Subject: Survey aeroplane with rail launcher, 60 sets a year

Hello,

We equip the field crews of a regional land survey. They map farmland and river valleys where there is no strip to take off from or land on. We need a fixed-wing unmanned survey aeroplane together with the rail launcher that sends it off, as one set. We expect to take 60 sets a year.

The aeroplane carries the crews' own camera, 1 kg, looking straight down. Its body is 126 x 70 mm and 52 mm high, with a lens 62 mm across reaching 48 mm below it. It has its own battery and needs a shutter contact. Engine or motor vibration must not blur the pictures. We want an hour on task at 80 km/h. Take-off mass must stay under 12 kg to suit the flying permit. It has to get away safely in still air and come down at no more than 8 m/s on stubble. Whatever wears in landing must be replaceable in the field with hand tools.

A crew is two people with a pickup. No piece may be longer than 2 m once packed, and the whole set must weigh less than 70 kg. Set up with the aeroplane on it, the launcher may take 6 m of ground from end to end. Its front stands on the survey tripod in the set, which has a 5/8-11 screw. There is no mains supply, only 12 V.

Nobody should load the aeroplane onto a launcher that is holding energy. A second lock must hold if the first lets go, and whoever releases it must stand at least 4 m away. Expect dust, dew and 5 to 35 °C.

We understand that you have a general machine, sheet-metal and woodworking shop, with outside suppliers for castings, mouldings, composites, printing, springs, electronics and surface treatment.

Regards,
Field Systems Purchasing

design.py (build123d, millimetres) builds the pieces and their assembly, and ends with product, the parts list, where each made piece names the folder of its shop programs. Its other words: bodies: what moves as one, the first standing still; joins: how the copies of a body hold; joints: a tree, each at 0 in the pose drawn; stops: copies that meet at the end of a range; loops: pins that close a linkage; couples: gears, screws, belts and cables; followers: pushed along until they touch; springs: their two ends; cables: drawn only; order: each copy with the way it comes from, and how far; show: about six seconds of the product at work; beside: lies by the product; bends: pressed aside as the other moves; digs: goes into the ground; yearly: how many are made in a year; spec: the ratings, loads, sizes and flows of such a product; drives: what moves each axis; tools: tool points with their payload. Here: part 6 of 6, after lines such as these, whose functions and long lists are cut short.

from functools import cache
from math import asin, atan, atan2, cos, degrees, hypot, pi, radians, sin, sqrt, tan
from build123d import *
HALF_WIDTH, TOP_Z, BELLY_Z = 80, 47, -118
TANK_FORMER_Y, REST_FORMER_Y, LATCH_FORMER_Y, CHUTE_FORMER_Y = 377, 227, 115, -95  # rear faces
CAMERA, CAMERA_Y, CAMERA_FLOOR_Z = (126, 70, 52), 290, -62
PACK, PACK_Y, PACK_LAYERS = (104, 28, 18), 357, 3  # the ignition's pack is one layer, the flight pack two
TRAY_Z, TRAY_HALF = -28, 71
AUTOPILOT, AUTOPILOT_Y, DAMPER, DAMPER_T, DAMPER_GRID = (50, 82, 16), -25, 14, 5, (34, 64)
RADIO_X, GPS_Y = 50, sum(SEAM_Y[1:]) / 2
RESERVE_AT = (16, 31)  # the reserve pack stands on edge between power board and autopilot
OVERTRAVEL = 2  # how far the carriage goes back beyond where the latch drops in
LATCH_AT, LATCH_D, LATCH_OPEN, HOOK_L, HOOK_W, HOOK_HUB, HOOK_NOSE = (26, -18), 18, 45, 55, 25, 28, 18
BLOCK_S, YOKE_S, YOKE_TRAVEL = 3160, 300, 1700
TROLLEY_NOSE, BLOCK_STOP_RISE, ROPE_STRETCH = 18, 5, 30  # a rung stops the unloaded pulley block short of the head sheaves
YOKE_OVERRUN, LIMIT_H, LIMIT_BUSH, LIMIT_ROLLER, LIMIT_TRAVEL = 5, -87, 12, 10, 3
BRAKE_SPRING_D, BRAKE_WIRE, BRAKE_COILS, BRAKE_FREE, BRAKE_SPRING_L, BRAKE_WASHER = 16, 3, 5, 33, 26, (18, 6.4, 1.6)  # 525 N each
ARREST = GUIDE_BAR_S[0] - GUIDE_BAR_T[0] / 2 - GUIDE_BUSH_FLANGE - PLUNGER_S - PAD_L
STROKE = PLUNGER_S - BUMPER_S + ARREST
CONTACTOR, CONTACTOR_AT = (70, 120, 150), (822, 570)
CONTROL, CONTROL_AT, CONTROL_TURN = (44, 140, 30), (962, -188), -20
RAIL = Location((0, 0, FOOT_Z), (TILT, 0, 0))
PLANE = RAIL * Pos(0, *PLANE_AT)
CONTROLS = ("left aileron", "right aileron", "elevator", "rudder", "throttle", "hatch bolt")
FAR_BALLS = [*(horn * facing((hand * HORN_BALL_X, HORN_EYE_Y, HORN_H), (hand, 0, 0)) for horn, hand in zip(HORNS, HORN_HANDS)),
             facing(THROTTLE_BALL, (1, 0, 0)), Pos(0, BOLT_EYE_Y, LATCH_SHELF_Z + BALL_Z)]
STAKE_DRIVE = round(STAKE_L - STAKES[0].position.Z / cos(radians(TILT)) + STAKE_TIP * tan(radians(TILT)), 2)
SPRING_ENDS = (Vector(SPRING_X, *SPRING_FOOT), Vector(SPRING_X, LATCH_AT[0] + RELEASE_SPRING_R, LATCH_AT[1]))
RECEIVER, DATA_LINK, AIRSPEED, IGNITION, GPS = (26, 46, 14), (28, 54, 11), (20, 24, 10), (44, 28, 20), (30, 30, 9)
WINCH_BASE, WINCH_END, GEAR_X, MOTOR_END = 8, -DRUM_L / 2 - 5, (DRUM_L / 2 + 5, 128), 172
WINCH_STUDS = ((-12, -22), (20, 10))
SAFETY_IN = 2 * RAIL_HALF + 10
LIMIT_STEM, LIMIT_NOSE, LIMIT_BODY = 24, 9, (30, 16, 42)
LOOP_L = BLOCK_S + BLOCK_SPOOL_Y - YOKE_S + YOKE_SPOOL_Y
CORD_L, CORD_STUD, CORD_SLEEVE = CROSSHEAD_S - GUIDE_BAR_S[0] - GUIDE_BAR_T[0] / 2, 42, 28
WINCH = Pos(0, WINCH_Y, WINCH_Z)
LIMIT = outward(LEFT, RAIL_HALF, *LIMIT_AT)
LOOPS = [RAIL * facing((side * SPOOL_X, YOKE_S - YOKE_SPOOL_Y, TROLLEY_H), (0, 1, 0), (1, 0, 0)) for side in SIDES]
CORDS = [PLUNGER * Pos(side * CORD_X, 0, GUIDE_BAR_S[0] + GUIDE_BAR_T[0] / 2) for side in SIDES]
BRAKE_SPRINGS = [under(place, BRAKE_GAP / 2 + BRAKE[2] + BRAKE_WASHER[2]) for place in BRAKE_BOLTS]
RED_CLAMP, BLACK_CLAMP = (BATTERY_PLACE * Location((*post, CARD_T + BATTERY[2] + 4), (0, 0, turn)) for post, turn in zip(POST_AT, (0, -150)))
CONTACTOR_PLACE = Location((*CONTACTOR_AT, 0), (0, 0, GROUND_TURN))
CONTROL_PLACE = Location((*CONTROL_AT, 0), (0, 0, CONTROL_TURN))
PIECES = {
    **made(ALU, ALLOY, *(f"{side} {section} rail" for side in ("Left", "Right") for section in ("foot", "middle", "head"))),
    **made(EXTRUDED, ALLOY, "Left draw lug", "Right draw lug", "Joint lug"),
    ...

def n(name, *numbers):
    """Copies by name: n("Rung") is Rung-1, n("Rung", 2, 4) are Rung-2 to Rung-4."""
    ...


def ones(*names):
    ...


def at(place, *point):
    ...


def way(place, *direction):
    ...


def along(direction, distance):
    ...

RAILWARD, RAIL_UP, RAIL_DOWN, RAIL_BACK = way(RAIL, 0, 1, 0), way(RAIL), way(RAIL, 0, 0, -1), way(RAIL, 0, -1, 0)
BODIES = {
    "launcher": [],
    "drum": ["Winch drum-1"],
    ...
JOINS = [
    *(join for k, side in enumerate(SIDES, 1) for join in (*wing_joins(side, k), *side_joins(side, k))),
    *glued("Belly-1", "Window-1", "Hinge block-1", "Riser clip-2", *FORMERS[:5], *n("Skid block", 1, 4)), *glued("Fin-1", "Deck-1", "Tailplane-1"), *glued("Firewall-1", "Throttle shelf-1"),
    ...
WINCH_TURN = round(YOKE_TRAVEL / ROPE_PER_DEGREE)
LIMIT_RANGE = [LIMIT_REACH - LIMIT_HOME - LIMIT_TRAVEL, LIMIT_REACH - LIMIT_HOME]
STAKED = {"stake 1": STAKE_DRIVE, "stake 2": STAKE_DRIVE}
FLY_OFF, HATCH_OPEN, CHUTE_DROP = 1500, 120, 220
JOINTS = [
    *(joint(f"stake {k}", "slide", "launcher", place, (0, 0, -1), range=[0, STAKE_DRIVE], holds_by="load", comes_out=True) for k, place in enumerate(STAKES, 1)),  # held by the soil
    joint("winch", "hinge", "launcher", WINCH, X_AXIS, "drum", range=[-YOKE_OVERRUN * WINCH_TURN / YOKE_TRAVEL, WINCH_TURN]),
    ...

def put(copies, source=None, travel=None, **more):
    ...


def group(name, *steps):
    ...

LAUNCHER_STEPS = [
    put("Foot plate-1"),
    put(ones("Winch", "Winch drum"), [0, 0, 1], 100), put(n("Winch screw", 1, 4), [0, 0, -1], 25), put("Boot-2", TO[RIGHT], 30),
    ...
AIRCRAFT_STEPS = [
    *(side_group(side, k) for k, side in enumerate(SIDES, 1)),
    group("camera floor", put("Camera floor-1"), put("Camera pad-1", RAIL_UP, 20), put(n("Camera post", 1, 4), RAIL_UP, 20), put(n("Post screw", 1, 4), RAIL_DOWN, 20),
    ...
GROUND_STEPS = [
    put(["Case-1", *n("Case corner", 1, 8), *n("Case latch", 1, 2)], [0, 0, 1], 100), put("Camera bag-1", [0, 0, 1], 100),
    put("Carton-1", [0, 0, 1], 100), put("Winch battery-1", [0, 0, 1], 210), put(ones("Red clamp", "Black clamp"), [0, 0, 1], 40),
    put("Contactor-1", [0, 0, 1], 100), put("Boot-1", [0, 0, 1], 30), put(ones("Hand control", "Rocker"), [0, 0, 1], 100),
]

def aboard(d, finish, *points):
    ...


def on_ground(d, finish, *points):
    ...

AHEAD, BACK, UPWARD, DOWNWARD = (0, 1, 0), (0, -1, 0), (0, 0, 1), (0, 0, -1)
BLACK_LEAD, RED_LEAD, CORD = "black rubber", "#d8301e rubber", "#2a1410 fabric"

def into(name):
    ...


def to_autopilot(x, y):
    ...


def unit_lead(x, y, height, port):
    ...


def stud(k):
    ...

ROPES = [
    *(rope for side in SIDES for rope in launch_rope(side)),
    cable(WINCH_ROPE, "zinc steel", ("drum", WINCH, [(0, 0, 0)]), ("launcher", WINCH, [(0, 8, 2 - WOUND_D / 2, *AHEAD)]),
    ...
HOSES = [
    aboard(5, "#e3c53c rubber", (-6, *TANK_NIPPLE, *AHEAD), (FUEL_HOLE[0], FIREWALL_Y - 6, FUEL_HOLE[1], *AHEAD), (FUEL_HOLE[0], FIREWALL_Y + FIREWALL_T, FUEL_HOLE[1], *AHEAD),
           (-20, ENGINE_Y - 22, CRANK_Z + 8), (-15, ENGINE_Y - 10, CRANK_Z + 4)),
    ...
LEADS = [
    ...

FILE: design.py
    aboard(2.4, BLACK_LEAD, (RESERVE_AT[0] + 40, RESERVE_AT[1], TRAY_Z + PACK[1], *UPWARD), (50, 44, 12), *into("reserve battery")),
    unit_lead(-RADIO_X, AUTOPILOT_Y + 1, RECEIVER[2], (-14, -26)), unit_lead(RADIO_X, AUTOPILOT_Y + 20, DATA_LINK[2], (14, -2)), unit_lead(-RADIO_X, AUTOPILOT_Y + 34, AIRSPEED[2], (-14, -2)),
    aboard(3, BLACK_LEAD, (0, GPS_Y, TOP_Z, *DOWNWARD), (0, GPS_Y - 10, TOP_Z - 9, *BACK), (4, 180, TOP_Z - 10), (10, 150, 26), (14, LATCH_FORMER_Y, 23, *BACK), (20, 0, 24, *BACK), *to_autopilot(14, -14)),
    on_ground(8, RED_LEAD, at(WINCH, MOTOR_END + 8, *WINCH_STUDS[0]), (229, -46, 14), (272, -9, 30), (393, 26, 8), (496, 37, 5), (605, -5, 5), (722, 49, 5), (827, 145, 5), (885, 261, 5),
              (912, 310, 30), (875, 380, 80), (820, 335, 120), (770, 268, 138), (712, 240, 155), (647, 215, 185), (622, 276, 212), (640, 345, 232), (715, 470, 232), (775, 515, 205), stud(0)),
    on_ground(8, RED_LEAD, at(RED_CLAMP, 0, 78, 26), (720, 445, 222), (795, 455, 190), (816, 391, 100), (786, 280, 20), (837, 262, 14), (930, 367, 5), (925, 600, 5), (846, 814, 8),
              (900, 935, 6), (950, 915, 20), (909, 850, 80), (883, 715, 110), stud(3)),
    on_ground(8, BLACK_LEAD, at(WINCH, MOTOR_END + 8, *WINCH_STUDS[1]), (195, 5, 55), (225, 83, 15), (335, 102, 5), (494, 185, 5), (585, 225, 8), (602, 300, 35), (584, 267, 100), (600, 270, 180),
              (612, 390, 225), (650, 530, 235), (750, 560, 205), stud(1)),
    on_ground(8, BLACK_LEAD, at(BLACK_CLAMP, 0, 78, 26), (750, 395, 226), (800, 440, 205), (855, 520, 190), (852, 575, 175), stud(2)),
    on_ground(5, BLACK_LEAD, at(CONTROL_PLACE, 0, -CONTROL[1] / 2, 14), (900, -290, 4), (830, -220, 3), (812, -130, 3), (838, -42, 3), (966, 296, 3), (925, 450, 3),
              at(CONTACTOR_PLACE, CONTACTOR[0] / 2, -30, 30)),
    on_ground(5, BLACK_LEAD, (*at(LIMIT, 0, 0, LIMIT_BODY[2]), -1, 0, 0), (-200, 340, 50), (-180, 440, 3), (-40, 560, 3), (240, 630, 3), (560, 620, 3), (740, 600, 8),
              at(CONTACTOR_PLACE, -CONTACTOR[0] / 2, 20, 30))]

product = {
    "name": "Survey aeroplane on an elastic rail launcher",
    "yearly": 60,
    "pieces": PIECES,
    "bodies": BODIES,
    "joins": JOINS,
    "joints": JOINTS,
    "loops": [{"type": "ball", "between": [f"{control} rod", control], "at": at(PLANE * ball), "axis": way(PLANE * ball)} for control, ball in zip(CONTROLS, FAR_BALLS)],
    "stops": [
        *({"joint": f"stake {k}", "at": STAKE_DRIVE, "between": [f"Stake-{k}", "Foot plate-1"]} for k in (1, 2)),
        {"joint": "latch", "at": 0, "between": ["Release wheel-1", "Stop post-1"]}, {"joint": "latch", "at": LATCH_OPEN, "between": ["Release wheel-1", "Stop post-1"]},
        {"joint": "carriage", "at": -OVERTRAVEL, "between": ["Cradle side-1", "Foot bridge-1"]}, {"joint": "pulley block", "at": ROPE_STRETCH, "between": ["Block plate-2", "Rung-8"]},
        {"joint": "yoke", "at": -YOKE_OVERRUN, "between": ["Yoke plate-2", "Fairlead roller-1"]},
        *({"joint": "limit switch", "at": end, "between": ["Limit plunger-1", "Limit switch-1"]} for end in LIMIT_RANGE),
        {"joint": "parachute", "at": 0, "between": ["Parachute-1", "Avionics tray-1"]},
        {"joint": "arrester", "at": 0, "between": ["Rebound buffer-1", "Guide bush-2"]}, {"joint": "arrester", "at": ARREST, "between": ["Plunger pad-1", "Guide bush-1"]},
        {"joint": "release", "at": 0, "between": ["Launch lug-1", "Cradle side-1"]}, {"joint": "hatch", "at": 0, "between": ["Hatch-1", "Hatch sill-1"]}],
    "couples": [
        {"follows": "yoke", "drive": "winch", "ratio": YOKE_TRAVEL / WINCH_TURN, "cable": True},
        {"follows": "pulley block", "drive": "carriage", "ratio": -0.5, "cable": True}],
    "followers": [{"joint": "arrester", "between": ["Plunger pad-1", "Bumper-1"], "toward": -1}, {"joint": "limit switch", "between": ["Limit plunger-1", "Guide-7"], "toward": -1}],
    "bends": [[keeper, "Launch lug-1"] for keeper in n("Keeper", 1, 2)],
    "springs": [
        {"copy": "Latch spring-1", "from": ["launcher", at(RAIL, *SPRING_ENDS[0])], "to": ["latch", at(RAIL, *SPRING_ENDS[1])]},
        *({"copy": f"Elastic-{k}", "from": ["yoke", at(loop)], "to": ["pulley block", at(loop, 0, 0, LOOP_L)]} for k, loop in enumerate(LOOPS, 1)),
        *({"copy": f"Brake spring-{k}", "from": ["launcher", at(seat)], "to": ["launcher", at(seat, 0, 0, BRAKE_SPRING_L)]} for k, seat in enumerate(BRAKE_SPRINGS, 1)),
        *({"copy": f"Shock cord-{k}", "from": ["launcher", at(cord, 0, 0, CORD_SLEEVE)], "to": ["arrester", at(cord, 0, 0, CORD_L - CORD_SLEEVE)]} for k, cord in enumerate(CORDS, 1))],
    "drives": [
        {"joint": "winch", "by": ["Winch-1", "Winch drum-1"], "rated": 120, "peak": 190, "speed": 120, "brake": True},
        {"joint": "propeller", "by": ["Crankcase-1", "Crankshaft-1"], "rated": 2.3, "peak": 2.6, "speed": 51000},
        *({"joint": control, "by": [f"Servo-{k}", f"Servo shaft-{k}"], "rated": rated, "peak": 2 * rated, "speed": speed}
          for k, (control, rated, speed) in enumerate(zip(CONTROLS, (0.7, 0.7, 0.7, 0.7, 0.5, 30), (260, 260, 260, 260, 400, 100)), 1))],
    "tools": [{"on": "Camera-1", "at": at(PLANE, 0, CAMERA_Y, CAMERA_FLOOR_Z), "payload_kg": 1}],
    "cables": [*ROPES, *HOSES, *LEADS],
    "order": [*LAUNCHER_STEPS, group("aircraft", *AIRCRAFT_STEPS), put("@aircraft", path=[along(RAILWARD, 60), along(RAIL_UP, 400)]), *GROUND_STEPS],

    "show": [
        {"move": {"left aileron": 20, "right aileron": -20, "elevator": 20, "rudder": 25, "winch": 360, **STAKED}, "seconds": 0.7},
        {"move": {"left aileron": -20, "right aileron": 20, "elevator": -20, "rudder": -25, "winch": 0}, "seconds": 0.9},
        {"move": {"left aileron": 0, "right aileron": 0, "elevator": 0, "rudder": 0, "throttle": 37, "propeller": 720, "safety pin": SAFETY_IN + 10}, "seconds": 0.8},
        {"move": {"latch": LATCH_OPEN, "propeller": 1440}, "seconds": 0.4, "steady": True},
        {"move": {"carriage": STROKE, "propeller": 3600}, "seconds": 1.6},
        {"move": {"release": FLY_OFF, "propeller": 4680}, "seconds": 0.7, "steady": True},
        {"move": {"throttle": -37, "hatch bolt": 12, "propeller": 5040}, "seconds": 0.5},
        {"move": {"hatch": HATCH_OPEN}, "seconds": 0.4},
        {"move": {"parachute": CHUTE_DROP}, "seconds": 0.4}],
    "digs": n("Stake", 1, 2),
    "beside": [*ones("Case", "Camera bag", "Carton", "Winch battery", "Red clamp", "Black clamp", "Contactor", "Boot", "Hand control", "Rocker"),
               *n("Case corner", 1, 8), *n("Case latch", 1, 2)],
    "spec": {
        "grams": 53000,
        # The cocked elastic, the aircraft's share of it at launch, the parachute's opening shock, and the shock cords at full stroke
        "loads": [{"on": "Rope screw-1", "newtons": 1600, "way": RAILWARD}, {"on": "Launch lug-1", "newtons": 1200, "way": RAIL_BACK},
                  *({"on": lug, "newtons": 300, "way": RAIL_UP} for lug in n("Bridle lug", 1, 2)),
                  *({"on": end, "newtons": 1800, "way": RAILWARD} for end in n("Cord end", 1, 2))],
        "hot": {"Cylinder-1": 180, "Silencer-1": 250, "Plug cap-1": 120, "Crankcase-1": 80, "Crankshaft-1": 80, "Carburettor-1": 50, "Throttle lever-1": 50}},
}
